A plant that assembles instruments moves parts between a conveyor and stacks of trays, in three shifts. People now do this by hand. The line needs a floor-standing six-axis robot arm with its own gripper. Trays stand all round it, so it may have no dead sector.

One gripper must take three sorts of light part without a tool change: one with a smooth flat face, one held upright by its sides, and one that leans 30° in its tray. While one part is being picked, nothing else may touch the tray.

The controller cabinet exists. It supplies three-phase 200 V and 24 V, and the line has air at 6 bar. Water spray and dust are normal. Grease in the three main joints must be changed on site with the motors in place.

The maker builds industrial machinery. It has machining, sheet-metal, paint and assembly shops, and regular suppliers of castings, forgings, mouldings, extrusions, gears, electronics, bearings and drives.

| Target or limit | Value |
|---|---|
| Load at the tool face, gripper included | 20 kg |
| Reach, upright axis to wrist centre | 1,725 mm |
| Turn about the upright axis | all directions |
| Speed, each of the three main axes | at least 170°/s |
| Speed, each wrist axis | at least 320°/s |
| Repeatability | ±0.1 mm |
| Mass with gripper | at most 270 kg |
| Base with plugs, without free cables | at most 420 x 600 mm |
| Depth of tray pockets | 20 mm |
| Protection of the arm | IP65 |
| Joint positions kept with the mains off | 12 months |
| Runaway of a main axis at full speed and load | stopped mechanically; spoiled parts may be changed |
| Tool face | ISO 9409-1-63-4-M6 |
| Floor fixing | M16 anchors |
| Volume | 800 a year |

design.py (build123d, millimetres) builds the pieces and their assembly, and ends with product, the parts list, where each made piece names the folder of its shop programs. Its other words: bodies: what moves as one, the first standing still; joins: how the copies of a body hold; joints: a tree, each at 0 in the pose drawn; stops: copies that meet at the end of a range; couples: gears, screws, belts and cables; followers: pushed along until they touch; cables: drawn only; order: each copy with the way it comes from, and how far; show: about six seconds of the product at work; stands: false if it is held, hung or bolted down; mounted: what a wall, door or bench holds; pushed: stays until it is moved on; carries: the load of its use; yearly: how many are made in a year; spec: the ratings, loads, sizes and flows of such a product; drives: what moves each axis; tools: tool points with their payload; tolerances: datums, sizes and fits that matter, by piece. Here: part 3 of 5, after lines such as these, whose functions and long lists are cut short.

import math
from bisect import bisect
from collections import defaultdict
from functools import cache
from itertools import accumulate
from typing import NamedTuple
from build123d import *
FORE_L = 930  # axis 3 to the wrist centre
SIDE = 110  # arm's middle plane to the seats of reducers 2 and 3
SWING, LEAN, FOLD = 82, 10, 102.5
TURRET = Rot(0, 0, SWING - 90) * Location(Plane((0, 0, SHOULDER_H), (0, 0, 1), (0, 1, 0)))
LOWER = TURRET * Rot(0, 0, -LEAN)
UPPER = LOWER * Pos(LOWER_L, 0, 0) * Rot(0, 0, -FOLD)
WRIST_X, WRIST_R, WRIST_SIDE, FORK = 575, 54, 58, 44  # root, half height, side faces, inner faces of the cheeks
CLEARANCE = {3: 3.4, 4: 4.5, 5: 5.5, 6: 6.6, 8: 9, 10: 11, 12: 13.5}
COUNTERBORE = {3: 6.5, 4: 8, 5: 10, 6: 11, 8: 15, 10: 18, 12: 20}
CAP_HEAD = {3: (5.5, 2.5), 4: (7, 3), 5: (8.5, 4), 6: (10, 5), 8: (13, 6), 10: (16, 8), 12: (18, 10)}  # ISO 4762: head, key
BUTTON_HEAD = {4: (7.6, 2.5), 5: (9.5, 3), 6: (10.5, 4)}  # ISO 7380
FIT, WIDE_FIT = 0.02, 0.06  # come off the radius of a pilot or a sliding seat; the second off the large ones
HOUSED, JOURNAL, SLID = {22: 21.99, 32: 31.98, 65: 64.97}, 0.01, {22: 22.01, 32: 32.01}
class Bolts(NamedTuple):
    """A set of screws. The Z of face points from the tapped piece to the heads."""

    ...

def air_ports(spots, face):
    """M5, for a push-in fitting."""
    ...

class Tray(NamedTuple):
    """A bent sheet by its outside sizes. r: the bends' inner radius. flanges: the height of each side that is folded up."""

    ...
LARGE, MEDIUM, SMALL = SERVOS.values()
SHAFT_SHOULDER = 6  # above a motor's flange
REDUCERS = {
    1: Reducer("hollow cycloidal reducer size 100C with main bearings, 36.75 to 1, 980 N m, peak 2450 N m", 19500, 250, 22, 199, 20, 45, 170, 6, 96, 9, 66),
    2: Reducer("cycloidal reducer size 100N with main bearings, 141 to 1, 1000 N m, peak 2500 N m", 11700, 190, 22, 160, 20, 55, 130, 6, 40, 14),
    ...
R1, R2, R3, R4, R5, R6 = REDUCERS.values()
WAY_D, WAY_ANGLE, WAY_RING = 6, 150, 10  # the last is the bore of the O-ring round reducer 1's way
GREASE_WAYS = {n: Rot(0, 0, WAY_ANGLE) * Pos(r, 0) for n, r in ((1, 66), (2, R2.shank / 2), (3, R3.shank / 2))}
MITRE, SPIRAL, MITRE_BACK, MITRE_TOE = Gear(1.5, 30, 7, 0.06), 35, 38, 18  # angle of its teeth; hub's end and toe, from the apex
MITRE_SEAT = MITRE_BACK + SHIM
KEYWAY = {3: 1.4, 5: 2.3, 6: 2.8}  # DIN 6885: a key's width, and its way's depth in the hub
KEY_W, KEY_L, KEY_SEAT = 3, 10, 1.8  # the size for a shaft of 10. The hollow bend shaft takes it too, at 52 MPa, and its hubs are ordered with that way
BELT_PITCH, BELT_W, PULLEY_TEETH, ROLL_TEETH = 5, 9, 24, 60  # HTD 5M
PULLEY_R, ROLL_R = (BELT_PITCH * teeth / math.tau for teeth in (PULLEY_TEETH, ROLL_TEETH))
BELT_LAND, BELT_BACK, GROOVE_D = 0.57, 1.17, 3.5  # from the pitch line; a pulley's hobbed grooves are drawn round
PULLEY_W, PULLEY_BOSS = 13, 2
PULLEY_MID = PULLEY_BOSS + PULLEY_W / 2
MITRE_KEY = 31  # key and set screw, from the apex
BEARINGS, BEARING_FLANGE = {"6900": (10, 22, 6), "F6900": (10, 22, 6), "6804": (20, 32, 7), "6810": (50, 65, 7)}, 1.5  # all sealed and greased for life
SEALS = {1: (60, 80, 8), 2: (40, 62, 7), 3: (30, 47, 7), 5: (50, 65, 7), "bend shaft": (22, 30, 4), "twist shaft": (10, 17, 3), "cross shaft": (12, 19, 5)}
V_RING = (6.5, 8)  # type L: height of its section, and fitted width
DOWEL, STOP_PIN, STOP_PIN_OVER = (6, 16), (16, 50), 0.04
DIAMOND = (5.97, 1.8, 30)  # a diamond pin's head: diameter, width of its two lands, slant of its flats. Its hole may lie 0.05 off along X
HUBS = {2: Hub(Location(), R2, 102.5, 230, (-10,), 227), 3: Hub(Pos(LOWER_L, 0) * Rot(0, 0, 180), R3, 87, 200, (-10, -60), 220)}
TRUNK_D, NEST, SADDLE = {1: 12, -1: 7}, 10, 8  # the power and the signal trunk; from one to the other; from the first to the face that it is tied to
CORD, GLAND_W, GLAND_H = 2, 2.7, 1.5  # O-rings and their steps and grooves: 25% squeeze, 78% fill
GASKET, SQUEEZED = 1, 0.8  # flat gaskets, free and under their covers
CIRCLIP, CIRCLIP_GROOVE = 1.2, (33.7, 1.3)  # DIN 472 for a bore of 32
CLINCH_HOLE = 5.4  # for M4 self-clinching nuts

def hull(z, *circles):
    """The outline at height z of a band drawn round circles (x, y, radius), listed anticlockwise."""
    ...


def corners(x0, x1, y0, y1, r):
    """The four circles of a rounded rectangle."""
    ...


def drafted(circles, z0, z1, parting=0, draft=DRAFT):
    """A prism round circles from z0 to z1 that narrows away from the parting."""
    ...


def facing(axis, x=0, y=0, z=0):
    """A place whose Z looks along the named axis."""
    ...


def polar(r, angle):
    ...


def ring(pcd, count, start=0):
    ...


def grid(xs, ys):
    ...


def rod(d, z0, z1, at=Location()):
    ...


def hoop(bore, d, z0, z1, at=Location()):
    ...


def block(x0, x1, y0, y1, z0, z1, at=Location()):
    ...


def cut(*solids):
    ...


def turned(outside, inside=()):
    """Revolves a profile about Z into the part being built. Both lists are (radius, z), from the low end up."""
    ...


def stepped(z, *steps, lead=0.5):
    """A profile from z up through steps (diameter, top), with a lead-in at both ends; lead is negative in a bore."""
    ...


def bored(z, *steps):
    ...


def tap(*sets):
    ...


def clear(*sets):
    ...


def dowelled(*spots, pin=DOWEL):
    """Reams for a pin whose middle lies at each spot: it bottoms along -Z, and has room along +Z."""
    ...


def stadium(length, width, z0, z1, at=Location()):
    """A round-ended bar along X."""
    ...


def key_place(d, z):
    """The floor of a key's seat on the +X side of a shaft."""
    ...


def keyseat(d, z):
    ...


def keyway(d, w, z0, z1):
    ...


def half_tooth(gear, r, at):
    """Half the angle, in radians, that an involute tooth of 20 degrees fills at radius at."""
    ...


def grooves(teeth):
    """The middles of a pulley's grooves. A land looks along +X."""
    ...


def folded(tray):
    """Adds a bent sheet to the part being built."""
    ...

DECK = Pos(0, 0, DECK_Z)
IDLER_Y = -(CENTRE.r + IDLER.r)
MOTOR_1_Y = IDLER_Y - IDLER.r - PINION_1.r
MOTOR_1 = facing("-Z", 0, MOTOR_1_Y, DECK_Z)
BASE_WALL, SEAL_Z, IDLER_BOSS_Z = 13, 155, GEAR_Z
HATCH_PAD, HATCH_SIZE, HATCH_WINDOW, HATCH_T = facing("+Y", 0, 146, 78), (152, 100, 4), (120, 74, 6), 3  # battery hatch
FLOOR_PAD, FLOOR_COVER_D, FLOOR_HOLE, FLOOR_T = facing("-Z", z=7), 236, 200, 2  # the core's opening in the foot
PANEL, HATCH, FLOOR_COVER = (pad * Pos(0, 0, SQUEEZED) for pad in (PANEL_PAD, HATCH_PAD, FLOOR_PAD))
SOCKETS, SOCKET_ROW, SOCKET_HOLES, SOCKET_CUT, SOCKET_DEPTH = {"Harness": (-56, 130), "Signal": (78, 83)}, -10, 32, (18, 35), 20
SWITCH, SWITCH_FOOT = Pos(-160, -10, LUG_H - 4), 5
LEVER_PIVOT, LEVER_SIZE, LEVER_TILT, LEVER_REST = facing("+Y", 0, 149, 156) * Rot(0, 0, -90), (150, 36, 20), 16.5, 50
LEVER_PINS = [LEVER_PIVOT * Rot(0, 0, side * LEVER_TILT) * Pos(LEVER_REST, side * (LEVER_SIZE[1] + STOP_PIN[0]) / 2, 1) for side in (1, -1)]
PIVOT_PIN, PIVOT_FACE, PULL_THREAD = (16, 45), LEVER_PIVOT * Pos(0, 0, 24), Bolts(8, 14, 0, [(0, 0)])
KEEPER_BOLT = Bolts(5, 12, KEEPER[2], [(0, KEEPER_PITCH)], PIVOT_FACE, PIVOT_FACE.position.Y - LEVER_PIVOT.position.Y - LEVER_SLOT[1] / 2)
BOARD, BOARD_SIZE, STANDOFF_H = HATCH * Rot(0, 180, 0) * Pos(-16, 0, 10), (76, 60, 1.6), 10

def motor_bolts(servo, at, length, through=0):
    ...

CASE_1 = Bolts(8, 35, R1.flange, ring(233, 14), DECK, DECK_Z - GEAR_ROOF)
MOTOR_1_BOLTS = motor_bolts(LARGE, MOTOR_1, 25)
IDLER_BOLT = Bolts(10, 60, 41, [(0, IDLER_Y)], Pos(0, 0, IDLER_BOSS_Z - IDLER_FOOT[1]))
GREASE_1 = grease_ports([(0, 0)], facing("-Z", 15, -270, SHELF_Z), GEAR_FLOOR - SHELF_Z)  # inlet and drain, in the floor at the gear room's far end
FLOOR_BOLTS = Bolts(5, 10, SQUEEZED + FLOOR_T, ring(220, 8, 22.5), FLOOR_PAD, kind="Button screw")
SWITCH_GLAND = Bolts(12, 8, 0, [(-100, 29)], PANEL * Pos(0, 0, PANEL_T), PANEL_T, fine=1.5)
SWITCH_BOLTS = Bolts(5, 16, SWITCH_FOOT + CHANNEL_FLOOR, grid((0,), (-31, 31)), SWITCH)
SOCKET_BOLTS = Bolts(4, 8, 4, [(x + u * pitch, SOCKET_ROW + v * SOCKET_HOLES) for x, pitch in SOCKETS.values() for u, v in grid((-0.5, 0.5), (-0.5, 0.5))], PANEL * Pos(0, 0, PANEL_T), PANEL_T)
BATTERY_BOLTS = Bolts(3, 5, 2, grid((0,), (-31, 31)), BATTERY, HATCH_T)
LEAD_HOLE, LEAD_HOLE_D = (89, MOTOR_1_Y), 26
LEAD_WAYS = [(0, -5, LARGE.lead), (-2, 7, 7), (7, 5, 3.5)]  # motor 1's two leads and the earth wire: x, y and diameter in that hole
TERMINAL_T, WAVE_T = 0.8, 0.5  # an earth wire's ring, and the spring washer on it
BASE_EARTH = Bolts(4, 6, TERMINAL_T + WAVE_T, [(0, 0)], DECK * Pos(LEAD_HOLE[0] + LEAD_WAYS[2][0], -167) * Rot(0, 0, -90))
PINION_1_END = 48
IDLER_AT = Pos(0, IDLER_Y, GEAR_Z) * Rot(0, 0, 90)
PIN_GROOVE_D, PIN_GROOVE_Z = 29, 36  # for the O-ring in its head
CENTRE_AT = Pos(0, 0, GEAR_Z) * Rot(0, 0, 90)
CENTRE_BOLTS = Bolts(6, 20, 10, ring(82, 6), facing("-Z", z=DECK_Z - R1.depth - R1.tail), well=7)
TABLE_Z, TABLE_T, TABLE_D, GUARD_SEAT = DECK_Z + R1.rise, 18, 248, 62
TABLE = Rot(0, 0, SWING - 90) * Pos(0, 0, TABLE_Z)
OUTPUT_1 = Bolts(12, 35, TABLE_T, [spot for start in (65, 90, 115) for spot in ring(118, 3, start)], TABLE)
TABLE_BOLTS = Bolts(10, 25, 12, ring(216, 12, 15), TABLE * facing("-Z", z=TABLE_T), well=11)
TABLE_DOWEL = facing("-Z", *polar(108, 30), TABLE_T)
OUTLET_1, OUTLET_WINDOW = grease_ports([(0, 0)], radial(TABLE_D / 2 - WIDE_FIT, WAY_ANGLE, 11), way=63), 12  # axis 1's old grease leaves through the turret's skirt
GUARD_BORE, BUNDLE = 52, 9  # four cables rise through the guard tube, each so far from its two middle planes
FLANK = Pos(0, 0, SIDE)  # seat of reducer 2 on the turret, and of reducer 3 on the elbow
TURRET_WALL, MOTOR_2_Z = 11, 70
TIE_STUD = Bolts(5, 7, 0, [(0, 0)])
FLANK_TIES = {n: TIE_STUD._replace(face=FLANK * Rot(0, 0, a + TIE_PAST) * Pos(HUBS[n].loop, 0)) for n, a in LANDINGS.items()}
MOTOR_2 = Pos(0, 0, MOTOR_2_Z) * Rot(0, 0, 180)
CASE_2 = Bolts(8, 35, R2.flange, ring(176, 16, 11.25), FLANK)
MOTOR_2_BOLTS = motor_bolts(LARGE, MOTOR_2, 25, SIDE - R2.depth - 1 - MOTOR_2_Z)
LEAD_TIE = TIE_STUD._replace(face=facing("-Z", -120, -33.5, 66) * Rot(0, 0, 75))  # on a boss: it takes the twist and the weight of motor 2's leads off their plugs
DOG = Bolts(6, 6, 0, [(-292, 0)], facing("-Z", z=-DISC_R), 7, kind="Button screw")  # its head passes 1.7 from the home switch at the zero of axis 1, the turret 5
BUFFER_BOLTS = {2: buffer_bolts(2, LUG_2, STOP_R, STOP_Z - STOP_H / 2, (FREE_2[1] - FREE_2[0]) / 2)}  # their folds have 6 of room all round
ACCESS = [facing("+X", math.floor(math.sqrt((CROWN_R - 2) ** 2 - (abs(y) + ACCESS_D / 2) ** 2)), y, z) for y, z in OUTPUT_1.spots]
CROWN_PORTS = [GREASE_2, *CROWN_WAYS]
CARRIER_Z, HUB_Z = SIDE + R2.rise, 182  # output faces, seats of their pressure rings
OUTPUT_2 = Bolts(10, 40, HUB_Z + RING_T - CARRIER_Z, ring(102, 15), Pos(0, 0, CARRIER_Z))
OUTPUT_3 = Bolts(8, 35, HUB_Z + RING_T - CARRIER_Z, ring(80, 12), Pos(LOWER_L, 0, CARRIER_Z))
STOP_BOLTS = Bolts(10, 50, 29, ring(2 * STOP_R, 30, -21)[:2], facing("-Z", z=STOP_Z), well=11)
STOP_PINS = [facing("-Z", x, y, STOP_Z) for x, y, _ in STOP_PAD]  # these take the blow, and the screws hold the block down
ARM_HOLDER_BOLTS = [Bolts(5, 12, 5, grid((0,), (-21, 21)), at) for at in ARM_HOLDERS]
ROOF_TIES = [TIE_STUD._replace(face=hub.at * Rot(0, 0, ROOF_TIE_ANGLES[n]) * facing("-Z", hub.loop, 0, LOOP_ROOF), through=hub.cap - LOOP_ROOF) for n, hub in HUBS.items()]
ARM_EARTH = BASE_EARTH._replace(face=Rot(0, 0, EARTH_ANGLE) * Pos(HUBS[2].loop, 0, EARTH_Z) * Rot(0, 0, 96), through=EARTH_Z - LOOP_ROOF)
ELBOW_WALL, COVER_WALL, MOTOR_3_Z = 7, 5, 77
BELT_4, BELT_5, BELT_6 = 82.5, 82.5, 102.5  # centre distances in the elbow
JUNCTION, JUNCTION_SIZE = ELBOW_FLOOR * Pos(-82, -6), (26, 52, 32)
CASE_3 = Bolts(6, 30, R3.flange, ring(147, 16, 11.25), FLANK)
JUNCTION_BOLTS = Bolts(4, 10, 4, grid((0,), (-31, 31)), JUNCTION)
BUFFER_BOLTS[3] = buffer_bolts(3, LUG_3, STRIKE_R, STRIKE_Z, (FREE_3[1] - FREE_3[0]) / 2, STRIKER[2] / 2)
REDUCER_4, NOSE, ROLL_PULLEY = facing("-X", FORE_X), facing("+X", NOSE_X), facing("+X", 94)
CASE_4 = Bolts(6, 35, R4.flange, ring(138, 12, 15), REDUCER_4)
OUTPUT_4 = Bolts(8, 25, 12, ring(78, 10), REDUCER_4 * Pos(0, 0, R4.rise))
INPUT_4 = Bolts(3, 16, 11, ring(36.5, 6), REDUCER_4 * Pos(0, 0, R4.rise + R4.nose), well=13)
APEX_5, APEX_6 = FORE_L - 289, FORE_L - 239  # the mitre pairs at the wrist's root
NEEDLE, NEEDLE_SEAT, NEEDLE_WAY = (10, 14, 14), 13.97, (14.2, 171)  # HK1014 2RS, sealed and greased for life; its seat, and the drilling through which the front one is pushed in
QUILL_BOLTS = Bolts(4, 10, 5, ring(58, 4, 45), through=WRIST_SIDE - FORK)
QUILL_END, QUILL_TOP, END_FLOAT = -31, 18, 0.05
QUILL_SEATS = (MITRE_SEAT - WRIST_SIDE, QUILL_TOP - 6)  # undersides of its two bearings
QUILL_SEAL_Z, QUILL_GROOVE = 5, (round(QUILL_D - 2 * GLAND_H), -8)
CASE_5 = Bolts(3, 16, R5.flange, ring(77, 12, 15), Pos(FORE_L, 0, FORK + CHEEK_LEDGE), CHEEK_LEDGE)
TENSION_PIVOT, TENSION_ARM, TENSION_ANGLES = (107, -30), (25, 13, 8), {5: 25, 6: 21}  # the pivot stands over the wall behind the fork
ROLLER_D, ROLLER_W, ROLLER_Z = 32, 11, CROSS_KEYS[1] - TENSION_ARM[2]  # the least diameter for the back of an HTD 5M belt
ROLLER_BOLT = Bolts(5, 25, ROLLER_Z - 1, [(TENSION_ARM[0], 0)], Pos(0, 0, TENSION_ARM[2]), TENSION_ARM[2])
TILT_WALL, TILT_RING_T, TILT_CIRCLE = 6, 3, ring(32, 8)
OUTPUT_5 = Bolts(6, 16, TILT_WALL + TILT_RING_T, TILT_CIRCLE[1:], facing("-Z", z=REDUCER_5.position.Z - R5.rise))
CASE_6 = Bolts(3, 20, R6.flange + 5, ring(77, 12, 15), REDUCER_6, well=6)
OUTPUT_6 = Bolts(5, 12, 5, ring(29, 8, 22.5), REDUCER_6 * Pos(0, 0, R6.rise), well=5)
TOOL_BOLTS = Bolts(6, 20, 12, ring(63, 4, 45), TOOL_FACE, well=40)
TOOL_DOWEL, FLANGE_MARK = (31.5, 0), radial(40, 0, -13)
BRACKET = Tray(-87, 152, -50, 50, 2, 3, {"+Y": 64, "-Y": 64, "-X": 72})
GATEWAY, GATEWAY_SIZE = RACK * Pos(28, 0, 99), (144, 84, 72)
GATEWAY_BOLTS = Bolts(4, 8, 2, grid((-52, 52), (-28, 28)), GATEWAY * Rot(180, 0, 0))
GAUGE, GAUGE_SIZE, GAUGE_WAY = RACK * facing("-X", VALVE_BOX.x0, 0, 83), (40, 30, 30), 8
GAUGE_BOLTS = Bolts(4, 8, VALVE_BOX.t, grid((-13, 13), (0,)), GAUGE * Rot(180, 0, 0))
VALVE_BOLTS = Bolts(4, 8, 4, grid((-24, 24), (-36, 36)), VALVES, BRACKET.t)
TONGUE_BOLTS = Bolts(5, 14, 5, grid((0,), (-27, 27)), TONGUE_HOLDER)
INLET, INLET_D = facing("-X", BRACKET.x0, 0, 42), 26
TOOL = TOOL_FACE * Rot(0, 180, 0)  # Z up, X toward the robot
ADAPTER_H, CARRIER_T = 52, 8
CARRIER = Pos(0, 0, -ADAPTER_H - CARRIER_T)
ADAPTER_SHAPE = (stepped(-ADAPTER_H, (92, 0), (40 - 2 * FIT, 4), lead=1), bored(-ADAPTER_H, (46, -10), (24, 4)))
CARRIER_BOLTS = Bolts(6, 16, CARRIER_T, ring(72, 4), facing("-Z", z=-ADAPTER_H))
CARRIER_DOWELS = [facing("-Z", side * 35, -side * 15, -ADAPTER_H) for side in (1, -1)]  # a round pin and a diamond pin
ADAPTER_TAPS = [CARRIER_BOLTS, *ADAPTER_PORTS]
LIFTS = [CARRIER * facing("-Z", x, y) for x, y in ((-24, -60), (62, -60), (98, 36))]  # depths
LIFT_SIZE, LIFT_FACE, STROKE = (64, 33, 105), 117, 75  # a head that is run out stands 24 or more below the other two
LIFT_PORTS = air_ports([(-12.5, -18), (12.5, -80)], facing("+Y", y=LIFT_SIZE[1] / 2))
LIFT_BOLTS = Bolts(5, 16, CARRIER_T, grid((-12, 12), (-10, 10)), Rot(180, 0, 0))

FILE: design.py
HEAD_BOLTS = Bolts(5, 16, 8, grid((-12, 12), (6,)), Pos(0, 0, LIFT_FACE), 10)
HOSE_HOLE, CONDUIT_THREAD = (-72, -22), Bolts(40, CARRIER_T + 5, CARRIER_T, [(0, 0)], through=5, fine=1.5)  # the conduit ends in a gland
READER_BRACKET = Tray(-30, 20, -28, 28, 6, 9, {"-X": 205})
READER_AT = CARRIER * facing("-Z", -92, 30)
READER_BRACKET_BOLTS = Bolts(5, 14, READER_BRACKET.t, grid((-8, 10), (0,)), READER_AT, CARRIER_T)
READER = READER_AT * facing("+X", READER_BRACKET.x0 + READER_BRACKET.t, 0, 160)
EJECTOR = READER_AT * facing("-X", READER_BRACKET.x0, 0, 82)
READER_BOLTS, EJECTOR_BOLTS = (Bolts(4, 10, 4, grid((0,), (-33, 33)), at, READER_BRACKET.t) for at in (READER, EJECTOR))
EJECTOR_SIZE = (20, 54, 28)
EJECTOR_PORTS = [air_ports([(0, 0)], at) for at in (facing("+Y", 0, EJECTOR_SIZE[1] / 2, 18), facing("+X", EJECTOR_SIZE[0] / 2, -8, 18))]  # supply, vacuum
READER_TAPS = [b.within(READER_AT) for b in (READER_BOLTS, EJECTOR_BOLTS)]
CARRIER_TAPS = [READER_BRACKET_BOLTS.within(CARRIER)]
# The head mount hangs on a cylinder's plate and takes a gripper straight or slanted, or the cup's block.
MOUNT_W, MOUNT_H, MOUNT_Y = 62, 90, (-14, -6, 14)
MOUNT_SECTION = [(MOUNT_Y[k], z) for k, z in ((0, 0), (2, 0), (2, HEAD_BOLTS.grip), (1, HEAD_BOLTS.grip), (1, MOUNT_H), (0, MOUNT_H))]
MOUNT = Pos(0, 0, LIFT_FACE)
STRAIGHT, SLANTED, MIDWAY = (Pos(x, MOUNT_Y[1], z) * Rot(0, tilt, 0) for x, z, tilt in ((0, 34, 0), (4, 72, -30), (0, 54, 0)))
CLAW_BOLTS = Bolts(5, 35, 27, grid((-15, 15), (0,)), facing("+Y"), MOUNT_Y[1] - MOUNT_Y[0])
MOUNT_TAPS = [CLAW_BOLTS._replace(face=at * CLAW_BOLTS.face) for at in (STRAIGHT, SLANTED, MIDWAY)]
CLAW_MID, JAW_Z, JAW_STROKE = CLAW_BOLTS.grip / 2, 40, 5
FINGER_BOLTS = Bolts(3, 10, 5, grid((-3.5, 3.5), (0,)), facing("+X", 16, 0, JAW_Z + 7), 6)
CUP_BLOCK, CUP = (44, CLAW_BOLTS.grip, 32), Pos(0, CLAW_MID, 24)
PASSAGE_D, PASSAGE_L = 4, 17  # the two drillings that join the block's ports
CUP_PORT = Bolts(9.73, 7.5, 0, [(0, 0)], CUP, fine=0.907)  # G1/8
VACUUM_PORT = air_ports([(0, 0)], facing("+Y", 0, CUP_BLOCK[1], 9))
CLAW_PORTS = air_ports(grid((CLAW_MID,), (-8, 14)), facing("+X", 25))
FITTING_H = 16.5


def make_gripper_adapter():
    with BuildPart() as adapter:
        turned(*ADAPTER_SHAPE)
        clear(TOOL_BOLTS.within(TOOL))
        cut(rod(DOWEL[0], -DOWEL[1] / 2 - 1, 0, Pos(-TOOL_DOWEL[0], 0)))
        dowelled(*CARRIER_DOWELS)
        tap(*ADAPTER_TAPS)
    return adapter.part


def make_gripper_plate():
    with BuildPart() as plate:
        with BuildSketch() as outline:
            Polygon((-88, -80), (104, -80), (134, -30), (134, 58), (-124, 58), (-124, 20), (-172, 20), (-172, -8), (-112, -8), align=None)
            fillet(outline.vertices(), 7)
            with Locations((0, 0), (78, 0), (-56, 30), (46, 30)):
                Circle(17, mode=Mode.SUBTRACT)
            with Locations(HOSE_HOLE):
                Circle(CONDUIT_THREAD.d / 2 + 0.3, mode=Mode.SUBTRACT)
        extrude(amount=CARRIER_T)
        clear(CARRIER_BOLTS.within(CARRIER), *[LIFT_BOLTS._replace(face=at * LIFT_BOLTS.face).within(CARRIER) for at in LIFTS])
        dowelled(*(CARRIER.inverse() * at for at in CARRIER_DOWELS))
        tap(*CARRIER_TAPS)
    return plate.part


def make_reader_bracket():
    with BuildPart() as bracket:
        folded(READER_BRACKET)
        clear(READER_BRACKET_BOLTS.within(READER_AT))
        tap(*READER_TAPS)
    return bracket.part


@cache
def make_head_mount():
    with BuildPart() as mount:
        with BuildSketch(Plane.YZ):
            Polygon(*MOUNT_SECTION, align=None)
        extrude(amount=MOUNT_W / 2, both=True)
        clear(HEAD_BOLTS.within(MOUNT))
        tap(*MOUNT_TAPS)
    return mount.part


def make_cup_block():
    with BuildPart() as holder:
        with Locations(CUP):
            Box(*CUP_BLOCK, align=(Align.CENTER, Align.CENTER, Align.MAX))
        clear(CLAW_BOLTS)
        tap(CUP_PORT, VACUUM_PORT)
        for port in (CUP_PORT, VACUUM_PORT):
            cut(rod(PASSAGE_D, -PASSAGE_L, 0, port.face))
    return holder.part


FINGER = (14, -5, 40, 28, 5)  # width, root, tip, start of the pad, height of the pad


@cache
def make_finger():
    wide, root, tip, pad, high = FINGER
    with BuildPart() as finger:
        with BuildSketch(Plane.YZ):
            Polygon((root, 0), (pad, 0), (pad, -high), (tip, -high), (tip, FINGER_BOLTS.grip), (root, FINGER_BOLTS.grip), align=None)
        extrude(amount=wide / 2, both=True)
        clear(FINGER_BOLTS.within(FINGER_BOLTS.face))
    return finger.part


# ================================================================ bought parts
def hexagon(flats, z0, z1):
    return Solid.extrude(Face(Wire.make_polygon([(x, y, z0) for x, y in ring(flats / math.cos(math.pi / 6), 6)])), (0, 0, z1 - z0))


@cache
def make_screw(d, length):
    head, key = CAP_HEAD[d]
    with BuildPart() as screw:
        turned(stepped(-length, (d, 0), (head, d), lead=d / 10))
        cut(hexagon(key, d / 2, d))
    return screw.part


@cache
def make_button_screw(d, length):
    head, key = BUTTON_HEAD[d]
    with BuildPart() as screw:
        turned([(d / 2, -length), (d / 2, 0), (head / 2, 0), (0.46 * head, 0.22 * d), (0.65 * key, 0.55 * d)])
        cut(hexagon(key, 0.2 * d, d))
    return screw.part


@cache
def make_set_screw(d, length):
    with BuildPart() as screw:
        turned(stepped(-length, (d, 0), lead=d / 10))
        cut(hexagon(d / 2, -length / 2, 0))
    return screw.part


@cache
def make_grease_plug(d, length):
    with BuildPart() as plug:
        turned([(d / 2 - length / 32 - 0.5, -length), (d / 2 - length / 32, 0.5 - length), (d / 2, -0.5), (d / 2 - 0.5, 0)])
        cut(hexagon(d / 2, -length / 2, 0))
    return plug.part


@cache
def make_nut():
    with BuildPart() as nut:
        add(hexagon(8, 0, 4.7))
        cut(rod(5, 0, 4.7))
    return nut.part


@cache
def make_lock_nut():
    with BuildPart() as nut:
        add([hexagon(8, 0, 4.7), rod(7.5, 4.7, 6.2)])
        cut(rod(5, 0, 6.2))
    return nut.part


@cache
def make_clinch_nut():
    with BuildPart() as nut:
        add([rod(CLINCH_HOLE, -0.9, 0), rod(7.9, 0, 2)])
        cut(rod(4, -0.9, 2))
    return nut.part


def make_circlip():
    r, eyes = CIRCLIP_GROOVE[0] / 2, grid((-5.8, 5.8), (-12.7,))
    with BuildPart() as clip:
        with BuildSketch():
            Circle(r)
            with Locations((0, -0.6)):
                Circle(r - 2.6, mode=Mode.SUBTRACT)
            with Locations(eyes):
                Circle(2.4)
                Circle(1.25, mode=Mode.SUBTRACT)
            Rectangle(6.6, 2 * r, align=(Align.CENTER, Align.MAX), mode=Mode.SUBTRACT)
        extrude(amount=CIRCLIP)
    return clip.part


@cache
def make_washer(bore, d, t):
    with BuildPart() as washer:
        turned([(d / 2, 0), (d / 2, t)], [(bore / 2, 0), (bore / 2, t)])
    return washer.part


@cache
def make_dowel():
    with BuildPart() as pin:
        turned(stepped(0, DOWEL))
    return pin.part


@cache
def make_diamond_pin():
    (d, length), (head, land, slant) = DOWEL, DIAMOND
    lean = math.tan(math.radians(slant))
    waist = (land + lean * math.sqrt(head ** 2 - land ** 2)) / 2
    with BuildPart() as pin:
        turned(stepped(0, (d + JOURNAL, length / 2), (head, length), lead=0.8))
        with BuildSketch(Plane.XY.offset(length / 2)):
            Circle(d)
            Polygon((waist, 0), (0, waist / lean), (-waist, 0), (0, -waist / lean), align=None, mode=Mode.SUBTRACT)
        extrude(amount=length / 2, mode=Mode.SUBTRACT)
    return pin.part


def make_stop_pin():
    with BuildPart() as pin:
        turned(stepped(0, (STOP_PIN[0] + STOP_PIN_OVER, STOP_PIN[1])))
    return pin.part


def make_lever_pin():
    with BuildPart() as pin:
        turned(stepped(-PIVOT_PIN[1], (PIVOT_PIN[0], 0)))
        tap(PULL_THREAD)
    return pin.part


@cache
def make_key():
    return stadium(KEY_L, KEY_W, 0, KEY_W)


@cache
def make_o_ring(bore):
    with BuildPart() as cord:
        Torus((bore + CORD) / 2, CORD / 2)
    return cord.part


@cache
def make_shaft_seal(use):
    """Its open side, which faces the grease, is up."""
    bore, d, w = SEALS[use]
    r, t = bore / 2, min((d - bore) / 14, 1)
    with BuildPart() as lip:
        turned([(d / 2 + 0.1, 0), (d / 2 + 0.1, w)], [(r + t, 0), (r - 0.2, w - 2 * t), (r + t, w - t), (r + 3 * t, w - t), (r + 3 * t, 2 * t), (d / 2 - 2 * t, 2 * t), (d / 2 - 2 * t, w)])
    return lip.part


@cache
def make_end_cap(d, w):
    with BuildPart() as cap:
        turned(stepped(-w, (d + 0.9, 0)), bored(-w, (d - 4, -2), (0, 0)))
    return cap.part


def make_v_ring(d):
    """Sold 10% under size, and drawn as stretched onto a rim's step of diameter d. Its lip runs on the face at z = 0."""
    r, (high, top) = d / 2 - 0.2, V_RING
    with BuildPart() as lip:
        turned([(r + 5.6, -0.3), (r + 2, 3), (r + high, 3.2), (r + high, top)], [(r + 4.8, -0.8), (r, 2.4), (r, top)])
    return lip.part


def make_lead_grommet():
    with BuildPart() as plug:
        turned(stepped(-12, (LEAD_HOLE_D + 0.6, 0), (LEAD_HOLE_D + 4, 2)))
        cut(*[rod(d, -12, 2, Pos(x, y)) for x, y, d in LEAD_WAYS])
    return plug.part


def make_harness_bush():
    """It only guides: the cables twist freely over 0.55 m or more, from the sockets to their ties on the turret."""
    with BuildPart() as bush:
        turned(stepped(-22, (GUARD_BORE + 0.8, 0), (GUARD_BORE + 8, 3)), stepped(-22, (GUARD_BORE - 8, 3), lead=-2))
    return bush.part


def make_cable_gland():
    with BuildPart() as gland:
        add([rod(SWITCH_GLAND.d, -SWITCH_GLAND.length, 5.5), hexagon(15, 0, 3.5)])
        turned([(8.4, 5.5), (8.4, 16), (6, 22)])
        cut(rod(4.2, -SWITCH_GLAND.length, 22))
    return gland.part


TERMINAL_WIRE = (12, 0, 2)  # where the wire enters the barrel


@cache
def make_earth_terminal():
    x, _, z = TERMINAL_WIRE
    with BuildPart() as terminal:
        add([hoop(4.3, 8.5, 0, TERMINAL_T), block(3, 8, -1.5, 1.5, 0, TERMINAL_T), hoop(2.4, 3.9, 7, x, facing("+X", z=z))])
    return terminal.part


def raceway(size, gap):
    """Where a bearing's rings meet."""
    bore, _, w = BEARINGS[size]
    r = bore / 2 + 1.9
    return [(r + 10 * gap, 0), (r + gap, w / 2 - 1 - gap), (r + 1 + gap, w / 2 - 1 - gap), (r + 1 + gap, w / 2 + 1 + gap), (r + gap, w / 2 + 1 + gap), (r + 10 * gap, w)]


@cache
def make_inner_ring(size):
    bore, _, w = BEARINGS[size]
    with BuildPart() as race:
        turned(raceway(size, 0), stepped(0, (bore, w), lead=-0.3))
    return race.part


@cache
def make_outer_ring(size):
    _, d, w = BEARINGS[size]
    flange = [(d + 2 * BEARING_FLANGE, BEARING_FLANGE)] if size.startswith("F") else []
    with BuildPart() as race:
        turned(stepped(0, *flange, (d, w), lead=0.3), raceway(size, 0.03))
    return race.part


@cache
def make_needle_bearing():
    with BuildPart() as cup:
        turned(stepped(0, NEEDLE[1:], lead=0.3), stepped(0, (NEEDLE[0] + 0.04, NEEDLE[2]), lead=-0.2))
    return cup.part


def octagon(servo, diagonal, z0, z1):
    with BuildPart() as prism:
        with BuildSketch(Plane.XY.offset(z0)):
            Rectangle(servo.square, servo.square)
            Rectangle(diagonal, diagonal, rotation=45, mode=Mode.INTERSECT)
        extrude(amount=z1 - z0)
    return prism.part


def stages(servo):
    """Rear ends of the stator, the brake and the encoder, and the width across the corner flats."""
    return -round(0.6 * servo.length), -round(0.82 * servo.length), -servo.length, servo.pcd - COUNTERBORE[servo.screw]


def plug_width(servo, side):
    return servo.lead + 10 if side > 0 else 14


def lead_end(servo, side):
    """Where the lead leaves the power plug (1) or the encoder's plug (-1)."""
    w = plug_width(servo, side)
    return (servo.square + w) / 2 + 1, side * round(servo.square / 6), stages(servo)[1] + (w / 2 + 2) * side + (w + 2) * servo.aim


def angled_plug(servo, side, root):
    (x, y, z), w = lead_end(servo, side), plug_width(servo, side)
    knee = z - (w + 2) * servo.aim
    return [block(root, x + w / 2, y - w / 2, y + w / 2, knee - w / 2, knee + w / 2), rod(w - 3, min(z, knee), max(z, knee), Pos(x, y))]


@cache
def make_stator(servo):
    back, _, _, flats = stages(servo)
    with BuildPart() as stator:
        add([octagon(servo, servo.pcd + 2.4 * servo.screw, -servo.flange, 0), octagon(servo, flats, back, -servo.flange)])
        turned(stepped(-1, (servo.pilot - 2 * FIT, servo.boss)))
        cut(rod(servo.square / 2 + 0.6, back + 9.9, -14.9))
        cut(rod(servo.shaft + 4.1, back, servo.boss))
        clear(motor_bolts(servo, Location(), 0))
    return stator.part


@cache
def make_rotor(servo):
    back, brake, _, _ = stages(servo)
    end = Bolts(servo.tip, 2.5 * servo.tip, 0, [(0, 0)], Pos(0, 0, servo.reach))
    with BuildPart() as rotor:
        turned(stepped(brake - 10, (10, back), (servo.shaft + 4, back + 10), (servo.square / 2, -15), (servo.shaft + 4, SHAFT_SHOULDER), (servo.shaft - FIT, servo.reach)))
        add(stadium(servo.reach - 12, servo.key - FIT, -1, KEY_SEAT + KEYWAY[servo.key] - 0.3, key_place(servo.shaft, servo.reach / 2 + 4)))
        tap(end)
    return rotor.part


@cache
def make_brake(servo):
    front, back, _, flats = stages(servo)
    with BuildPart() as brake:
        add([octagon(servo, flats, back, front), *angled_plug(servo, 1, servo.square / 4)])
        cut(rod(10.2, back, front))
    return brake.part


@cache
def make_encoder(servo):
    _, front, back, _ = stages(servo)
    with BuildPart() as encoder:
        turned(stepped(back, (round(0.75 * servo.square), front), lead=2))
        add(angled_plug(servo, -1, servo.square / 5))
        cut(rod(10.2, front - 11, front))
    return encoder.part


def sliding(d):
    return d - 2 * (FIT if d < 130 else WIDE_FIT)


def levels(unit):
    """Inside a reducer: its floor, the top of the input stage, and the top of the case."""
    floor = 2 - unit.depth
    return floor, floor + 8, unit.rise - unit.proud


CASES = {1: CASE_1, 2: CASE_2, 3: CASE_3, 4: CASE_4, 5: CASE_5, 6: CASE_6}

OUTPUTS = {1: OUTPUT_1, 2: OUTPUT_2, 3: OUTPUT_3, 4: OUTPUT_4, 5: OUTPUT_5, 6: OUTPUT_6}
OUTPUT_TAPS = {n: b._replace(face=Pos(0, 0, REDUCERS[n].rise)) for n, b in OUTPUTS.items()}
OUTPUT_RINGS = {1: 80, 2: 54, 3: 54, 4: 90, 5: 42}  # bores of the O-rings that lie in grooves of the output faces
INPUT_TAPS = {1: CENTRE_BOLTS.within(DECK), 4: INPUT_4.within(REDUCER_4)}
INPUT_SERVO = {2: LARGE, 3: MEDIUM}  # these input gears sit right on their motor's shaft
INPUT_STUB = {5: (PULLEY_BOSS + PULLEY_W, PULLEY_MID), 6: (MITRE_SEAT - MITRE_TOE, MITRE_SEAT - MITRE_KEY)}  # length, place of the key


def make_reducer_case(axis):
    unit = REDUCERS[axis]
    floor, stage, top = levels(unit)
    with BuildPart() as case:
        turned(stepped(-unit.depth, (sliding(unit.pilot), 0), (unit.od - 2 * FIT, unit.flange), (unit.out + 14, top)),
               stepped(-unit.depth, (unit.shank + 0.1, floor), (unit.out + 0.1, stage), (unit.out + 8.1, top - 4), (unit.out + 0.1, top), lead=-0.2))
        clear(CASES[axis]._replace(face=Location(), grip=unit.flange, well=0))
        if axis in GREASE_WAYS:
            cut(*[rod(WAY_D, -unit.depth, floor, Pos(spot)) for spot in ring(unit.out - 4, 12)])
    return case.part


def make_reducer_output(axis):
    unit = REDUCERS[axis]
    _, stage, top = levels(unit)
    hollow = [(unit.shank + 0.1, unit.rise)] if unit.nose or axis in INPUT_SERVO else [(unit.shank + 0.1, top + 0.1), (unit.bore, unit.rise)]
    with BuildPart() as output:
        turned(stepped(stage + 0.05, (unit.out + 8, top - 4.05), (sliding(unit.out), unit.rise)), bored(stage + 0.05, *hollow))
        tap(OUTPUT_TAPS[axis])
        if bore := OUTPUT_RINGS.get(axis):
            cut(hoop(bore, bore + 2 * GLAND_W, unit.rise - GLAND_H, unit.rise))
        if axis in GREASE_WAYS:
            cut(rod(WAY_D, stage, unit.rise, GREASE_WAYS[axis]), block(0, unit.out / 2, -WAY_D, WAY_D, stage, stage + 3, Rot(0, 0, WAY_ANGLE)))
        if unit is R1:
            cut(hoop(WAY_RING, WAY_RING + 2 * GLAND_W, unit.rise - GLAND_H, unit.rise, GREASE_WAYS[axis]))
        if unit is R5:
            dowelled(facing("-Z", *TILT_CIRCLE[0], unit.rise))
    return output.part


def make_reducer_input(axis):
    unit = REDUCERS[axis]
    (floor, stage, top), end = levels(unit), -unit.depth - unit.tail
    steps = [(unit.shank, floor + 0.05), (unit.out - 4, stage), (unit.shank, top)]
    with BuildPart() as gear:
        if unit.nose:
            turned(stepped(end, *steps, (unit.shank - 2 * FIT, unit.rise + unit.nose), lead=0.2), stepped(end, (unit.bore, unit.rise + unit.nose), lead=-0.2))
            tap(INPUT_TAPS[axis])
        elif axis in INPUT_TAPS:
            turned(stepped(end, (unit.shank - 2 * FIT, -unit.depth), *steps), bored(end, (unit.bore, top)))
            tap(INPUT_TAPS[axis])
        elif axis in INPUT_SERVO:
            servo = INPUT_SERVO[axis]
            web = end + servo.reach - SHAFT_SHOULDER + 1
            turned(stepped(end, *steps), bored(end, (servo.shaft, web), (CLEARANCE[servo.tip], web + 7), (COUNTERBORE[servo.tip], top)))
            cut(keyway(servo.shaft, servo.key, end, web))
        else:
            stub, key = INPUT_STUB[axis]
            turned(stepped(end - stub, (10 - FIT, end), *steps))
            cut(keyseat(10, end - key))
    return gear.part


def hub_screw(bore, z, outer):
    """The M4 set screw of a hub, a quarter turn from its key."""
    return Bolts(4, 5, bore / 2 + 5 - outer, [(0, 0)], facing("+Y", 0, outer, z), outer - bore / 2 + 0.5, kind="Set screw")


PULLEY_SCREWS = {10: hub_screw(10, PULLEY_MID, 19), 20: hub_screw(20, PULLEY_MID, 19), 14: hub_screw(14, -3, 13)}
MITRE_SCREWS = {bore: hub_screw(bore, MITRE_KEY, 15) for bore in (10, 20)}
BELT_TOOTH = [(-1.5, 0), (-1.1, 1.5), (0, 2), (1.1, 1.5), (1.5, 0)]  # along the belt, below its land
ROLLERS = {n: tuple(Vector(TENSION_PIVOT) + Vector(polar(TENSION_ARM[0], a)))[:2] for n, a in TENSION_ANGLES.items()}
# Belts by their length: the wheels that each runs round, clockwise, as x, y and pitch radius, which is negative for a roller on its back
BELTS = {
    385: [(0, 0, ROLL_R), (BELT_4, 0, PULLEY_R)],
    285: [(0, 0, PULLEY_R), (BELT_5, 0, PULLEY_R)],
    325: [(0, 0, PULLEY_R), (BELT_6, 0, PULLEY_R)],
    700: [(0, 0, PULLEY_R), (FORE_L - APEX_5, 0, PULLEY_R), (*ROLLERS[5], -ROLLER_D / 2 - BELT_BACK)],
    600: [(0, 0, PULLEY_R), (FORE_L - APEX_6, 0, PULLEY_R), (*ROLLERS[6], -ROLLER_D / 2 - BELT_BACK)],
}


@cache
def make_pulley(bore, flanged=True):
    """The motors' pulley, of bore 14, has a hub in place of the boss."""
    tip, top = 2 * (PULLEY_R - BELT_LAND), PULLEY_BOSS + PULLEY_W
    start, boss, key = (-8, 26, SMALL.key) if bore == SMALL.shaft else (0, bore + 3.8, KEY_W)
    rim = [(42, PULLEY_BOSS + 1), (tip, top - 1), (42, top)] if flanged else [(tip, top)]
    with BuildPart() as pulley:
        turned(stepped(start, (boss, PULLEY_BOSS), *rim, lead=0.2), stepped(start, (bore, top), lead=-0.2))
        cut(*[rod(GROOVE_D, PULLEY_BOSS + flanged, top - flanged, Pos(spot)) for spot in grooves(PULLEY_TEETH)], keyway(bore, key, start, top))
        tap(PULLEY_SCREWS[bore])
    return pulley.part


def make_plain_pulley(bore):
    """The driven pulleys have no flanges, so that a slack belt slides off."""
    return make_pulley(bore, False)


def make_belt(length):
    wheels = BELTS[length]
    pairs = list(zip(wheels, wheels[1:] + wheels[:1]))
    leave = [math.atan2(b[1] - a[1], b[0] - a[0]) + math.acos((a[2] - b[2]) / math.dist(a[:2], b[:2])) for a, b in pairs]
    on = lambda wheel, t, h: Vector(wheel[0] + (wheel[2] + h) * math.cos(t), wheel[1] + (wheel[2] + h) * math.sin(t))
    wraps = [abs(r) * (math.copysign(1, r) * (leave[k - 1] - leave[k]) % math.tau) for k, (_, _, r) in enumerate(wheels)]
    spans = [(on(b, t, 0) - on(a, t, 0)).length for (a, b), t in zip(pairs, leave)]
    total, teeth = sum(wraps + spans), length // BELT_PITCH

    def along(s, h):
        """The point s along the loop from the back of the first wheel, h outside the pitch line."""
        s = (s + wheels[0][2] * ((leave[-1] - math.pi) % math.tau)) % total
        for k, (a, b) in enumerate(pairs):
            if s < wraps[k]:
                return on(a, leave[k - 1] - s / a[2], h)
            if s <= wraps[k] + spans[k]:
                return on(a, leave[k], h) + (on(b, leave[k], h) - on(a, leave[k], h)) * ((s - wraps[k]) / spans[k])
            s -= wraps[k] + spans[k]

    with BuildPart() as belt:
        with BuildSketch(Plane.XY.offset(-BELT_W / 2)):
            with BuildLine():
                for k, (a, b) in enumerate(pairs):
                    ThreePointArc(*(on(a, leave[k - 1] - share * wraps[k] / a[2], BELT_BACK) for share in (0, 0.5, 1)))
                    Line(on(a, leave[k], BELT_BACK), on(b, leave[k], BELT_BACK))
            make_face()
            Polygon(*[along((k + 0.5) * total / teeth + u, -BELT_LAND - h) for k in range(teeth) for u, h in BELT_TOOTH][::-1], align=None, mode=Mode.SUBTRACT)
        extrude(amount=BELT_W, dir=(0, 0, 1))
    return belt.part


def roller_race(gap):
    return [(r + gap, ROLLER_Z + z) for r, z in ((6, -ROLLER_W / 2), (6, -1.5 - gap), (7, -1.5 - gap), (7, 1.5 + gap), (6, 1.5 + gap), (6, ROLLER_W / 2))]


@cache
def make_roller_hub():
    with BuildPart() as hub:
        turned([(6, 0), *roller_race(0)[1:]], stepped(0, (5.2, ROLLER_BOLT.grip), (9.5, ROLLER_Z + ROLLER_W / 2), lead=-0.2))
    return hub.part


@cache
def make_roller_rim():
    with BuildPart() as rim:
        turned(stepped(ROLLER_Z - ROLLER_W / 2, (ROLLER_D, ROLLER_Z + ROLLER_W / 2)), roller_race(0.03))
    return rim.part


@cache
def make_mitre_gear(bore, hand):
    """Its apex is the origin, and a tooth's heel looks along +X. hand: 1 right, -1 left."""
    m, cone, s = MITRE.module, MITRE.r * math.sqrt(2), math.sqrt(0.5)
    toe = 1 - MITRE.width / cone
    heel = lambda h, w=0: Vector(MITRE.r + h * s, w, MITRE.r - h * s)
    flank = [polar(cone + h * m, math.degrees(half_tooth(MITRE, cone, cone + h * m))) for h in (-1.4, -0.5, 0, 0.5, 1)]
    outline = [heel(u - cone, w) for u, w in flank] + [heel(u - cone, -w) for u, w in flank[::-1]]
    twist = lambda f: hand * math.degrees(math.tan(math.radians(SPIRAL)) * math.log(f) / s)
    tooth = Solid.make_loft([Wire.make_polygon([(p * f).rotate(Axis.Z, twist(f)) for p in outline]) for f in (1, (1 + toe) / 2, toe)])
    small, large = heel(-1.25 * m) * (toe - 0.01), heel(-1.25 * m) * 1.01
    with BuildPart() as gear:
        turned([(small.X, small.Z), (large.X, large.Z), (large.X - 2, large.Z + 2), (15, large.Z + 2), (15, MITRE_BACK - 1), (bore / 2 + 1.9, MITRE_BACK - 1), (bore / 2 + 1.9, MITRE_BACK)],
               [(bore / 2, small.Z), (bore / 2, MITRE_BACK)])
        add([tooth.moved(Rot(0, 0, k * 360 / MITRE.teeth)) for k in range(MITRE.teeth)])
        cut(keyway(bore, KEY_W, 0, MITRE_BACK))
        tap(MITRE_SCREWS[bore])
    return gear.part


def cushion(x, y, z0, z1, r):
    """A block about Z with rounded upright edges."""
    return drafted(corners(-x / 2, x / 2, -y / 2, y / 2, r), z0, z1, draft=0)


def eared(bolts, size, ears):
    """Adds a unit's case to the part being built, on a foot with its screw holes."""
    add([cushion(*size[:2], 0, size[2], 3), cushion(*ears, 0, bolts.grip, 2)])
    clear(bolts._replace(face=Location()))


def make_socket(kind):
    _, pitch = SOCKETS[kind]
    half = (pitch - SOCKET_CUT[0]) / 2 - 1
    with BuildPart() as socket:
        eared(SOCKET_BOLTS._replace(spots=grid((-pitch / 2, pitch / 2), (-SOCKET_HOLES / 2, SOCKET_HOLES / 2))), (pitch - 10, 43, 26), (pitch + 10, 44))
        add(cushion(2 * half, SOCKET_CUT[1] - 1, -SOCKET_DEPTH, 0, 3))
        add([block(-half, half, -TIE_BAR, TIE_BAR, -44, -36), *[block(x - 1, x + 1, -TIE_BAR, TIE_BAR, -36, -SOCKET_DEPTH) for x in (1 - half, half - 1)]])  # the cables are tied to this frame
    return socket.part


PLUG_L, TIE_BAR = 128, 4.5


def make_plug(kind):
    half = SOCKETS[kind][1] / 2 - 5
    with BuildPart() as plug:
        add(Solid.make_loft([hull(z, *corners(-x, x, -23, 23, r)) for z, x, r in ((26, half, 5), (46, half, 5), (104, 27, 10), (PLUG_L, 27, 10))], ruled=True))
        add([block(x - 6, x + 6, -27, 27, 28, 42) for x in (18 - half, half - 18)])  # lugs of the locking levers
    return plug.part


@cache
def make_harness_gland():
    with BuildPart() as gland:
        add(hexagon(36, PLUG_L, PLUG_L + 8))
        turned(*([(r, PLUG_L + z) for r, z in side] for side in ([(15, 8), (15, 14), (17, 14), (17, 28), (12, 35)], [(0, 8), (0, 23), (9, 23), (9, 35)])))
    return gland.part


def make_home_switch():
    with BuildPart() as switch:
        eared(SWITCH_BOLTS._replace(grip=SWITCH_FOOT), (19, 48, 40), (18, 74))
        add(cushion(34, 52, 40, 68, 4).moved(Pos(3, 0)))
    return switch.part


def make_battery():
    with BuildPart() as pack:
        eared(BATTERY_BOLTS, (30, 54, 17), (12, 70))
    return pack.part


STANDOFF_TAP = Bolts(3, 5, 0, [(0, 0)], Pos(0, 0, STANDOFF_H))


@cache
def make_standoff():
    with BuildPart() as post:
        add([hexagon(5.5, 0, STANDOFF_H), rod(3, -HATCH_T, 0)])
        tap(STANDOFF_TAP)
    return post.part


@cache
def make_harness_clamp():
    band = lambda t, half: drafted([(0, z, TRUNK_D[side] / 2 + t) for side, z in ((1, SADDLE), (-1, SADDLE + NEST))], -half, half, -half, 0).moved(Rot(90, 0, 0))
    with BuildPart() as clamp:
        turned(stepped(-TIE_STUD.length, (TIE_STUD.d, 0), (12, 4)))
        add(band(0.9, 3.5))
        cut(band(0.1, 7))
    return clamp.part


def make_junction_block():
    with BuildPart() as junction:
        eared(JUNCTION_BOLTS, JUNCTION_SIZE, (12, 72))
    return junction.part


def holder_axis(d):
    return d / 2 + 4


@cache
def make_conduit_holder(d):
    bolts = TONGUE_BOLTS if d > 25 else ARM_HOLDER_BOLTS[0]
    with BuildPart() as holder:
        eared(bolts, (16, d - 4, holder_axis(d)), (18, d + 34))
        add(rod(d + 7, -9, 9, facing("+X", z=holder_axis(d))))
        cut(rod(d + 0.6, -10, 10, facing("+X", z=holder_axis(d))))
    return holder.part


def make_grommet():
    with BuildPart() as grommet:
        turned(stepped(-BRACKET.t - 2, (INLET_D + 3, -BRACKET.t), (INLET_D, 0), (INLET_D + 6, 8)), bored(-BRACKET.t - 2, (21, 8)))
    return grommet.part


def make_valve_manifold():
    with BuildPart() as valves:
        eared(VALVE_BOLTS, (66, 62, 44), (60, 82))
        add([block(-31, 31, y - 4.7, y + 4.7, 44, 77) for y in range(-25, 26, 10)])
    return valves.part


def make_gateway():
    with BuildPart() as gateway:
        add(cushion(*GATEWAY_SIZE[:2], 0, GATEWAY_SIZE[2], 4))
        chamfer(gateway.edges().group_by(Axis.Z)[-1], 1.5)
        tap(GATEWAY_BOLTS.within(GATEWAY))
    return gateway.part


def make_pressure_gauge():
    with BuildPart() as gauge:
        add(cushion(*GAUGE_SIZE[:2], 0, GAUGE_SIZE[2], 3))
        chamfer(gauge.edges().group_by(Axis.Z)[-1], 1.5)
        tap(GAUGE_BOLTS.within(GAUGE))
    return gauge.part


@cache
def make_gateway_plug():
    with BuildPart() as plug:
        turned(stepped(0, (14, 16), (11, 30)))
    return plug.part


@cache
def make_lift_body():
    x, y, z = LIFT_SIZE
    with BuildPart() as barrel_:
        add(cushion(x, y, 0, z, 3))
        cut(*[block(u - 2, u + 2, v - 2, v + 2, 0, z) for u, v in grid((-20, -5, 5, 20), (-y / 2, y / 2))])  # grooves for the reed switches
        cut(rod(16.1, 10, 20 + STROKE), rod(8.1, 20 + STROKE, z), *[rod(10.1, 0, z, Pos(u, 0)) for u in (-23, 23)])
        tap(LIFT_BOLTS, LIFT_PORTS)
    return barrel_.part


@cache
def make_lift_rod():
    plate = LIFT_FACE - HEAD_BOLTS.through
    with BuildPart() as slide:
        add([cushion(MOUNT_W, 28, plate, LIFT_FACE, 3), rod(16, 10, 20), rod(8, 20, plate), *[rod(10, 2, plate, Pos(u, 0)) for u in (-23, 23)]])
        tap(HEAD_BOLTS)
    return slide.part


@cache
def make_claw_body():
    middle = Pos(0, CLAW_MID)
    with BuildPart() as claw:
        add(cushion(50, CLAW_BOLTS.grip, -16, JAW_Z, 2).moved(middle))
        cut(block(-18, 18, -9.05, 9.05, JAW_Z - 9.05, JAW_Z - 2.95, middle), block(-18, 18, -7.05, 7.05, JAW_Z - 2.95, JAW_Z, middle))
        clear(CLAW_BOLTS)
        tap(CLAW_PORTS)
    return claw.part


@cache
def make_claw_jaw():
    with BuildPart() as jaw:
        add([block(10, 18, -9, 9, JAW_Z - 9, JAW_Z - 3), block(10 - 2 * JAW_STROKE, 10, 0.5, 9, JAW_Z - 9, JAW_Z - 3), block(10, 16, -7, 7, JAW_Z - 3, JAW_Z + 14)])
        tap(FINGER_BOLTS)
    return jaw.part


def make_cup_spigot():
    with BuildPart() as spigot:
        add([rod(CUP_PORT.d, 0, CUP_PORT.length), hexagon(14, -5, 0), rod(8, -12, -5)])
        chamfer(spigot.faces().sort_by(Axis.Z)[-1].edges(), 0.6 * CUP_PORT.pitch)
        cut(rod(PASSAGE_D, -12, CUP_PORT.length))
    return spigot.part


def make_suction_cup():
    outside = [(20, -36), (11.2, -27), (18.4, -20.25), (18.4, -18.75), (6.4, -12), (6.4, -5)]
    with BuildPart() as cup:
        turned(outside, [(r - 2.4, z) for r, z in outside])
    return cup.part


@cache
def make_hose_fitting():
    with BuildPart() as fitting:
        add([rod(5, -4, 0), hexagon(10, 0, 4), rod(9.8, 4, FITTING_H - 2), rod(8, FITTING_H - 2, FITTING_H)])
        cut(rod(2.5, -4, 2), rod(4.2, 2, FITTING_H))
    return fitting.part


def make_conduit_gland():
    with BuildPart() as gland:
        turned(stepped(-CONDUIT_THREAD.length, (CONDUIT_THREAD.d, 0), (46, 5), (42, 14)), bored(-CONDUIT_THREAD.length, (33, 14)))
    return gland.part


def make_conduit_nut():
    with BuildPart() as nut:
        add(hoop(CONDUIT_THREAD.d, 47, -CONDUIT_THREAD.through, 0))
        cut(*[block(22, 24, -2, 2, -CONDUIT_THREAD.through, 0, Rot(0, 0, 60 * k)) for k in range(6)])
    return nut.part


def make_code_reader():
    with BuildPart() as reader:
        eared(READER_BOLTS, (40, 54, 32), (16, 76))
    return reader.part


def make_ejector():
    with BuildPart() as ejector:
        eared(EJECTOR_BOLTS, EJECTOR_SIZE, (16, 76))
        tap(*EJECTOR_PORTS)
    return ejector.part


# ================================================================ where each copy stands, on which body, and when it is fitted
places, bodies, joins, benches = defaultdict(list), defaultdict(list), [], [[]]
I = Location()


def way(at, x=0, y=0, z=1):
    """A direction of that place, in the product's frame."""
    return [round(v, 6) for v in (at * Pos(x, y, z)).position - at.position]


def point(at, *xyz):
    return [round(v, 4) for v in (at * Pos(*xyz)).position]


def copy(piece, on, at):
    places[piece].append(at)
    bodies[on].append(name := f"{piece}-{len(places[piece])}")
    return name


def fit(names, at, travel, *moves):
    """One step of assembly: from along the Z of at, then along any moves, each (place, x, y, z), from the seat outward."""
    path = {"path": [way(at, z=travel), *(way(*move) for move in moves)]} if moves else {"from": way(at, z=math.copysign(1, travel)), "travel": abs(travel)}
    benches[-1].append({"put": names, **path})
    return names[0]


def put(piece, on, at, travel, *moves):
    return fit([copy(piece, on, at)], at, travel, *moves)


def bolt(bolts, on, frame, travel=0, *moves):
    names = [copy(f"{bolts.kind} M{bolts.d}x{bolts.length}", on, frame * at) for at in bolts.places(bolts.grip)]
    fit(names, frame * bolts.face, travel or bolts.length + bolts.well + 5, *moves)


def aside():
    """Starts a group on the bench."""
    benches.append([])


def mount(group, at, travel, *moves):
    steps = benches.pop()
    benches[-1].append({"group": group, "steps": steps})
    fit(["@" + group], at, travel, *moves)


def bearing(size, outer, inner, at, travel, housing=None, shaft=None):
    rings = [copy(f"Bearing {size} outer ring", outer, at), copy(f"Bearing {size} inner ring", inner, at)]
    fit(rings, at, travel)
    joins.extend([name, host, "press"] for name, host in zip(rings, (housing, shaft)) if host)
    return rings[1]


def motor(size, axis, on, at, travel, turn=0):
    names = [copy(f"{size} motor {part}", on, at) for part in ("stator", "brake", "encoder")] + [copy(f"{size} motor rotor", f"rotor {axis}", at * Rot(0, 0, turn))]
    fit(names, at, -travel)
    return [names[0], names[-1]]


def reducer(axis, at, case, output, drive, travel, output_turn=0, input_turn=0):
    parts = (("case", case, 0), ("output", output, output_turn), ("input", drive, input_turn))
    fit([copy(f"Reducer {axis} {part}", on, at * Rot(0, 0, turn)) for part, on, turn in parts], at, travel)


def o_ring(bore, on, face, travel=30):
    put(f"O ring {bore}", on, face * Pos(0, 0, -GLAND_H / 2), travel)


def gasketed(piece, on, face, travel, *moves):
    """Lays a gasket on a face, and gives the shift of the cover that squeezes it."""
    put(piece, on, face * Pos(0, 0, (SQUEEZED - GASKET) / 2), travel, *moves)
    return Pos(way(face, z=SQUEEZED))


def pressed(piece, host, on, at, travel):
    joins.append([put(piece, on, at, travel), host, "press"])


def ringed(groove, on, at, travel):
    d, z = groove
    put(f"O ring {d}", on, at * Pos(0, 0, z + GLAND_W / 2), travel)


def sealed(use, host, on, at, travel):
    pressed(f"Shaft seal {SEALS[use][0]}", host, on, at, travel)


def dowel(host, on, at, travel=20):
    pressed("Dowel", host, on, at * Pos(0, 0, -DOWEL[1] / 2), travel)


def diamond_pin(host, on, at):
    pressed("Diamond pin", host, on, at * Pos(0, 0, -DOWEL[1] / 2), 20)


def stop_pin(host, on, at):
    pressed("Stop pin", host, on, at * Pos(0, 0, -STOP_PIN[1] / 2), STOP_PIN[1] + 10)


def earthed(bolts, on, frame, travel):
    put("Earth terminal", on, frame * bolts.face, travel)
    put("Wave washer", on, frame * bolts.face * Pos(0, 0, TERMINAL_T), travel)
    bolt(bolts, on, frame, travel)


def fittings(ports, on, frame):
    fit([copy("Hose fitting", on, frame * at) for at in ports.places()], frame * ports.face, 10)


def key(on, shaft, d, z):
    put("Key", on, shaft * key_place(d, z), 6)


def mitre(bore, on, at, travel=-30, kind="Mitre gear"):
    key(on, at, bore, MITRE_KEY)
    name = put(f"{kind} {bore}", on, at, travel)
    bolt(MITRE_SCREWS[bore], on, at, 12)
    return name


def shim(on, at, travel=-30):
    put("Shim", on, at * Pos(0, 0, MITRE_BACK), travel)


def pulley(kind, bore, on, at, travel=25):
    if bore != SMALL.shaft:
        key(on, at, bore, PULLEY_MID)
    name = put(f"{kind} {bore}", on, at, travel)
    bolt(PULLEY_SCREWS[bore], on, at, 18)
    return name


def belt(length, on, at):
    name = copy(f"Belt {length}", on, at)
    benches[-1].append({"put": [name], "in_place": "threaded"})  # an endless belt, looped slack over its wheels and then tensioned
    return name


def quill(on, at, kind, turn=0):
    """Each bearing is pressed onto the shaft by its inner ring, and slides into the quill."""
    spun = at * Rot(0, 0, turn)
    aside()
    housing = put("Bearing quill", "forearm", at, 30)
    ringed(QUILL_GROOVE, "forearm", at, -30)
    sealed("cross shaft", housing, "forearm", at * facing("-Z", z=QUILL_SEAL_Z + SEALS["cross shaft"][2]), -20)
    aside()
    shaft = put("Cross shaft", on, spun, 30)
    bearing("6900", "forearm", on, at * Pos(0, 0, QUILL_SEATS[0]), -30, shaft=shaft)
    shim(on, spun * Pos(0, 0, -WRIST_SIDE))
    gear = mitre(10, on, spun * Pos(0, 0, -WRIST_SIDE))
    mount(on + " with gear", at, -70)
    bearing("6900", "forearm", on, at * Pos(0, 0, QUILL_SEATS[1]), 30, shaft=shaft)
    wheel = pulley(kind, 10, on, spun * Pos(0, 0, QUILL_TOP))
    mount(on + " quill", at, 60)
    benches[-1][-1].update(lead=300, at=point(at, 0, 0, 0))  # the spiral teeth turn it as they come into mesh
    bolt(QUILL_BOLTS, "forearm", at)
    return gear, wheel


def holder(d, on, frame, bolts):
    put(f"Conduit holder {d}", on, frame * bolts.face, 30)
    bolt(bolts, on, frame)


# ---- base
put("Base", "base", I, 50)
gasketed("Floor gasket", "base", FLOOR_PAD, 20)
put("Floor cover", "base", FLOOR_COVER, 20)
bolt(FLOOR_BOLTS, "base", I)
sealed(1, "Base-1", "base", Pos(0, 0, SEAL_Z - 9), 90)
aside()
put("Idler gear", "idler", IDLER_AT, 30)
bearing("6804", "idler", "base", IDLER_AT, -20, "Idler gear-1")
put("Idler spacer", "base", IDLER_AT * Pos(0, 0, 7), 25)
bearing("6804", "idler", "base", IDLER_AT * Pos(0, 0, 13), 20, "Idler gear-1")
mount("idler", I, 3, (I, 0, -IDLER_Y, 0), (I, 0, 0, 70))
aside()
put("Idler pin", "base", IDLER_AT, 70)
ringed((PIN_GROOVE_D, PIN_GROOVE_Z), "base", IDLER_AT, 20)
mount("idler pin", IDLER_AT, 70)
bolt(IDLER_BOLT, "base", I, 80)
o_ring(R1.pilot, "base", DECK)
aside()
reducer(1, DECK, "base", "turret", "centre gear", 40, SWING - 90)
put("Centre gear", "centre gear", CENTRE_AT, -20)
bolt(CENTRE_BOLTS, "centre gear", I)
mount("reducer 1", I, 70)
bolt(CASE_1, "base", I)
o_ring(LARGE.pilot, "base", DECK * Pos(0, MOTOR_1_Y))
aside()
MOTORS = {1: motor("Large", 1, "base", MOTOR_1, 40, -90)}
put("Swing pinion", "rotor 1", MOTOR_1 * Rot(0, 0, -90), 50)
put("End washer", "rotor 1", MOTOR_1 * Pos(0, 0, PINION_1_END), 20)
bolt(Bolts(LARGE.tip, 20, PINION_1_END + 3, [(0, 0)]), "rotor 1", MOTOR_1)
mount("motor 1", I, 80)
bolt(MOTOR_1_BOLTS, "base", I, 200)
bolt(GREASE_1, "base", I)
pressed("Lead grommet", "Base-1", "base", DECK * Pos(LEAD_HOLE), 30)
earthed(BASE_EARTH, "base", I, 20)
fit([copy("Stop lever", "stop lever", LEVER_PIVOT * Rot(0, 0, -LEVER_TILT) * Pos(0, 0, -LEVER_SIZE[2] / 2))], I, 90)
put("Lever pin", "base", PIVOT_FACE, 55)
put("Keeper washer", "base", KEEPER_BOLT.places()[0], 10)
bolt(KEEPER_BOLT, "base", I)
for at in LEVER_PINS:
    stop_pin("Base-1", "base", at)

# ---- turret
o_ring(OUTPUT_RINGS[1], "turret", TABLE)
o_ring(WAY_RING, "turret", TABLE * GREASE_WAYS[1])
aside()
put("Turntable", "turret", TABLE, 30)
pressed("Guard tube", "Turntable-1", "turret", TABLE, 160)
pressed("Harness bush", "Guard tube-1", "turret", TABLE * Pos(0, 0, TABLE_T + 4), 35)
fit([copy("Turret", "turret", TURRET)], I, 90)
dowel("Turret-1", "turret", TABLE * TABLE_DOWEL, 40)
bolt(TABLE_BOLTS, "turret", I, 90)
bolt(DOG, "turret", TURRET)
bolt(OUTLET_1, "turret", TABLE, 25)
mount("turret", I, 290)
bolt(OUTPUT_1, "turret", I, 430)
for at in ACCESS:
    pressed("Crown plug", "Turret-1", "turret", TURRET * at, 25)
for bolts in CROWN_PORTS:
    bolt(bolts, "turret", TURRET)
sealed(2, "Turret-1", "turret", TURRET * Pos(0, 0, MOTOR_2_Z + 8), -170)
put("Harness clamp", "turret", TURRET * FLANK_TIES[2].face, 20)
put("Harness clamp", "turret", TURRET * LEAD_TIE.face, 160)
o_ring(R2.pilot, "turret", TURRET * FLANK)
reducer(2, TURRET * FLANK, "turret", "lower arm", "rotor 2", 60, -LEAN, 180)
bolt(CASE_2, "turret", TURRET)
MOTORS[2] = motor("Large", 2, "turret", TURRET * MOTOR_2, 200)
bolt(MOTOR_2_BOLTS, "turret", TURRET, 200)
bolt(Bolts(LARGE.tip, 20, LARGE.reach + 8, [(0, 0)], MOTOR_2, well=45), "rotor 2", TURRET)
for bolts in BUFFER_BOLTS[2]:
    put("Stop buffer", "turret", TURRET * bolts.face, 40)
    bolt(bolts, "turret", TURRET, 70)

# ---- lower arm
o_ring(OUTPUT_RINGS[2], "lower arm", LOWER * OUTPUT_2.face)
aside()
put("Lower arm", "lower arm", LOWER, 30)
for hub in HUBS.values():
    pressed(f"V ring {hub.seat}", "Lower arm-1", "lower arm", LOWER * Pos(hub.x, 0, SIDE), -20)
for at in STOP_PINS:
    stop_pin("Lower arm-1", "lower arm", LOWER * at)
put("Stop block", "lower arm", LOWER * STOP_BOLTS.face, 40)
joins.append(["Stop block-1", "Stop pin-3", "press"])
bolt(STOP_BOLTS, "lower arm", LOWER)
for bolts in ROOF_TIES:
    put("Harness clamp", "lower arm", LOWER * bolts.face, 110)
earthed(ARM_EARTH, "lower arm", LOWER, 20)
mount("lower arm", LOWER, 100)
put("Shoulder ring", "lower arm", LOWER * Pos(0, 0, HUB_Z), 50)
bolt(OUTPUT_2, "lower arm", LOWER, 80)

# ---- elbow: belts 4 and 5 go on and are tensioned while motors 3 and 6 are still out
aside()
put("Elbow housing", "elbow", UPPER, 30)
sealed(3, "Elbow housing-1", "elbow", UPPER * Pos(0, 0, MOTOR_3_Z + 8), -200)
put("Harness clamp", "elbow", UPPER * FLANK_TIES[3].face, 20)
for bolts in BUFFER_BOLTS[3]:
    put("Elbow buffer", "elbow", UPPER * bolts.face, 30)
    bolt(bolts, "elbow", UPPER, 40)
o_ring(R3.pilot, "elbow", UPPER * FLANK)
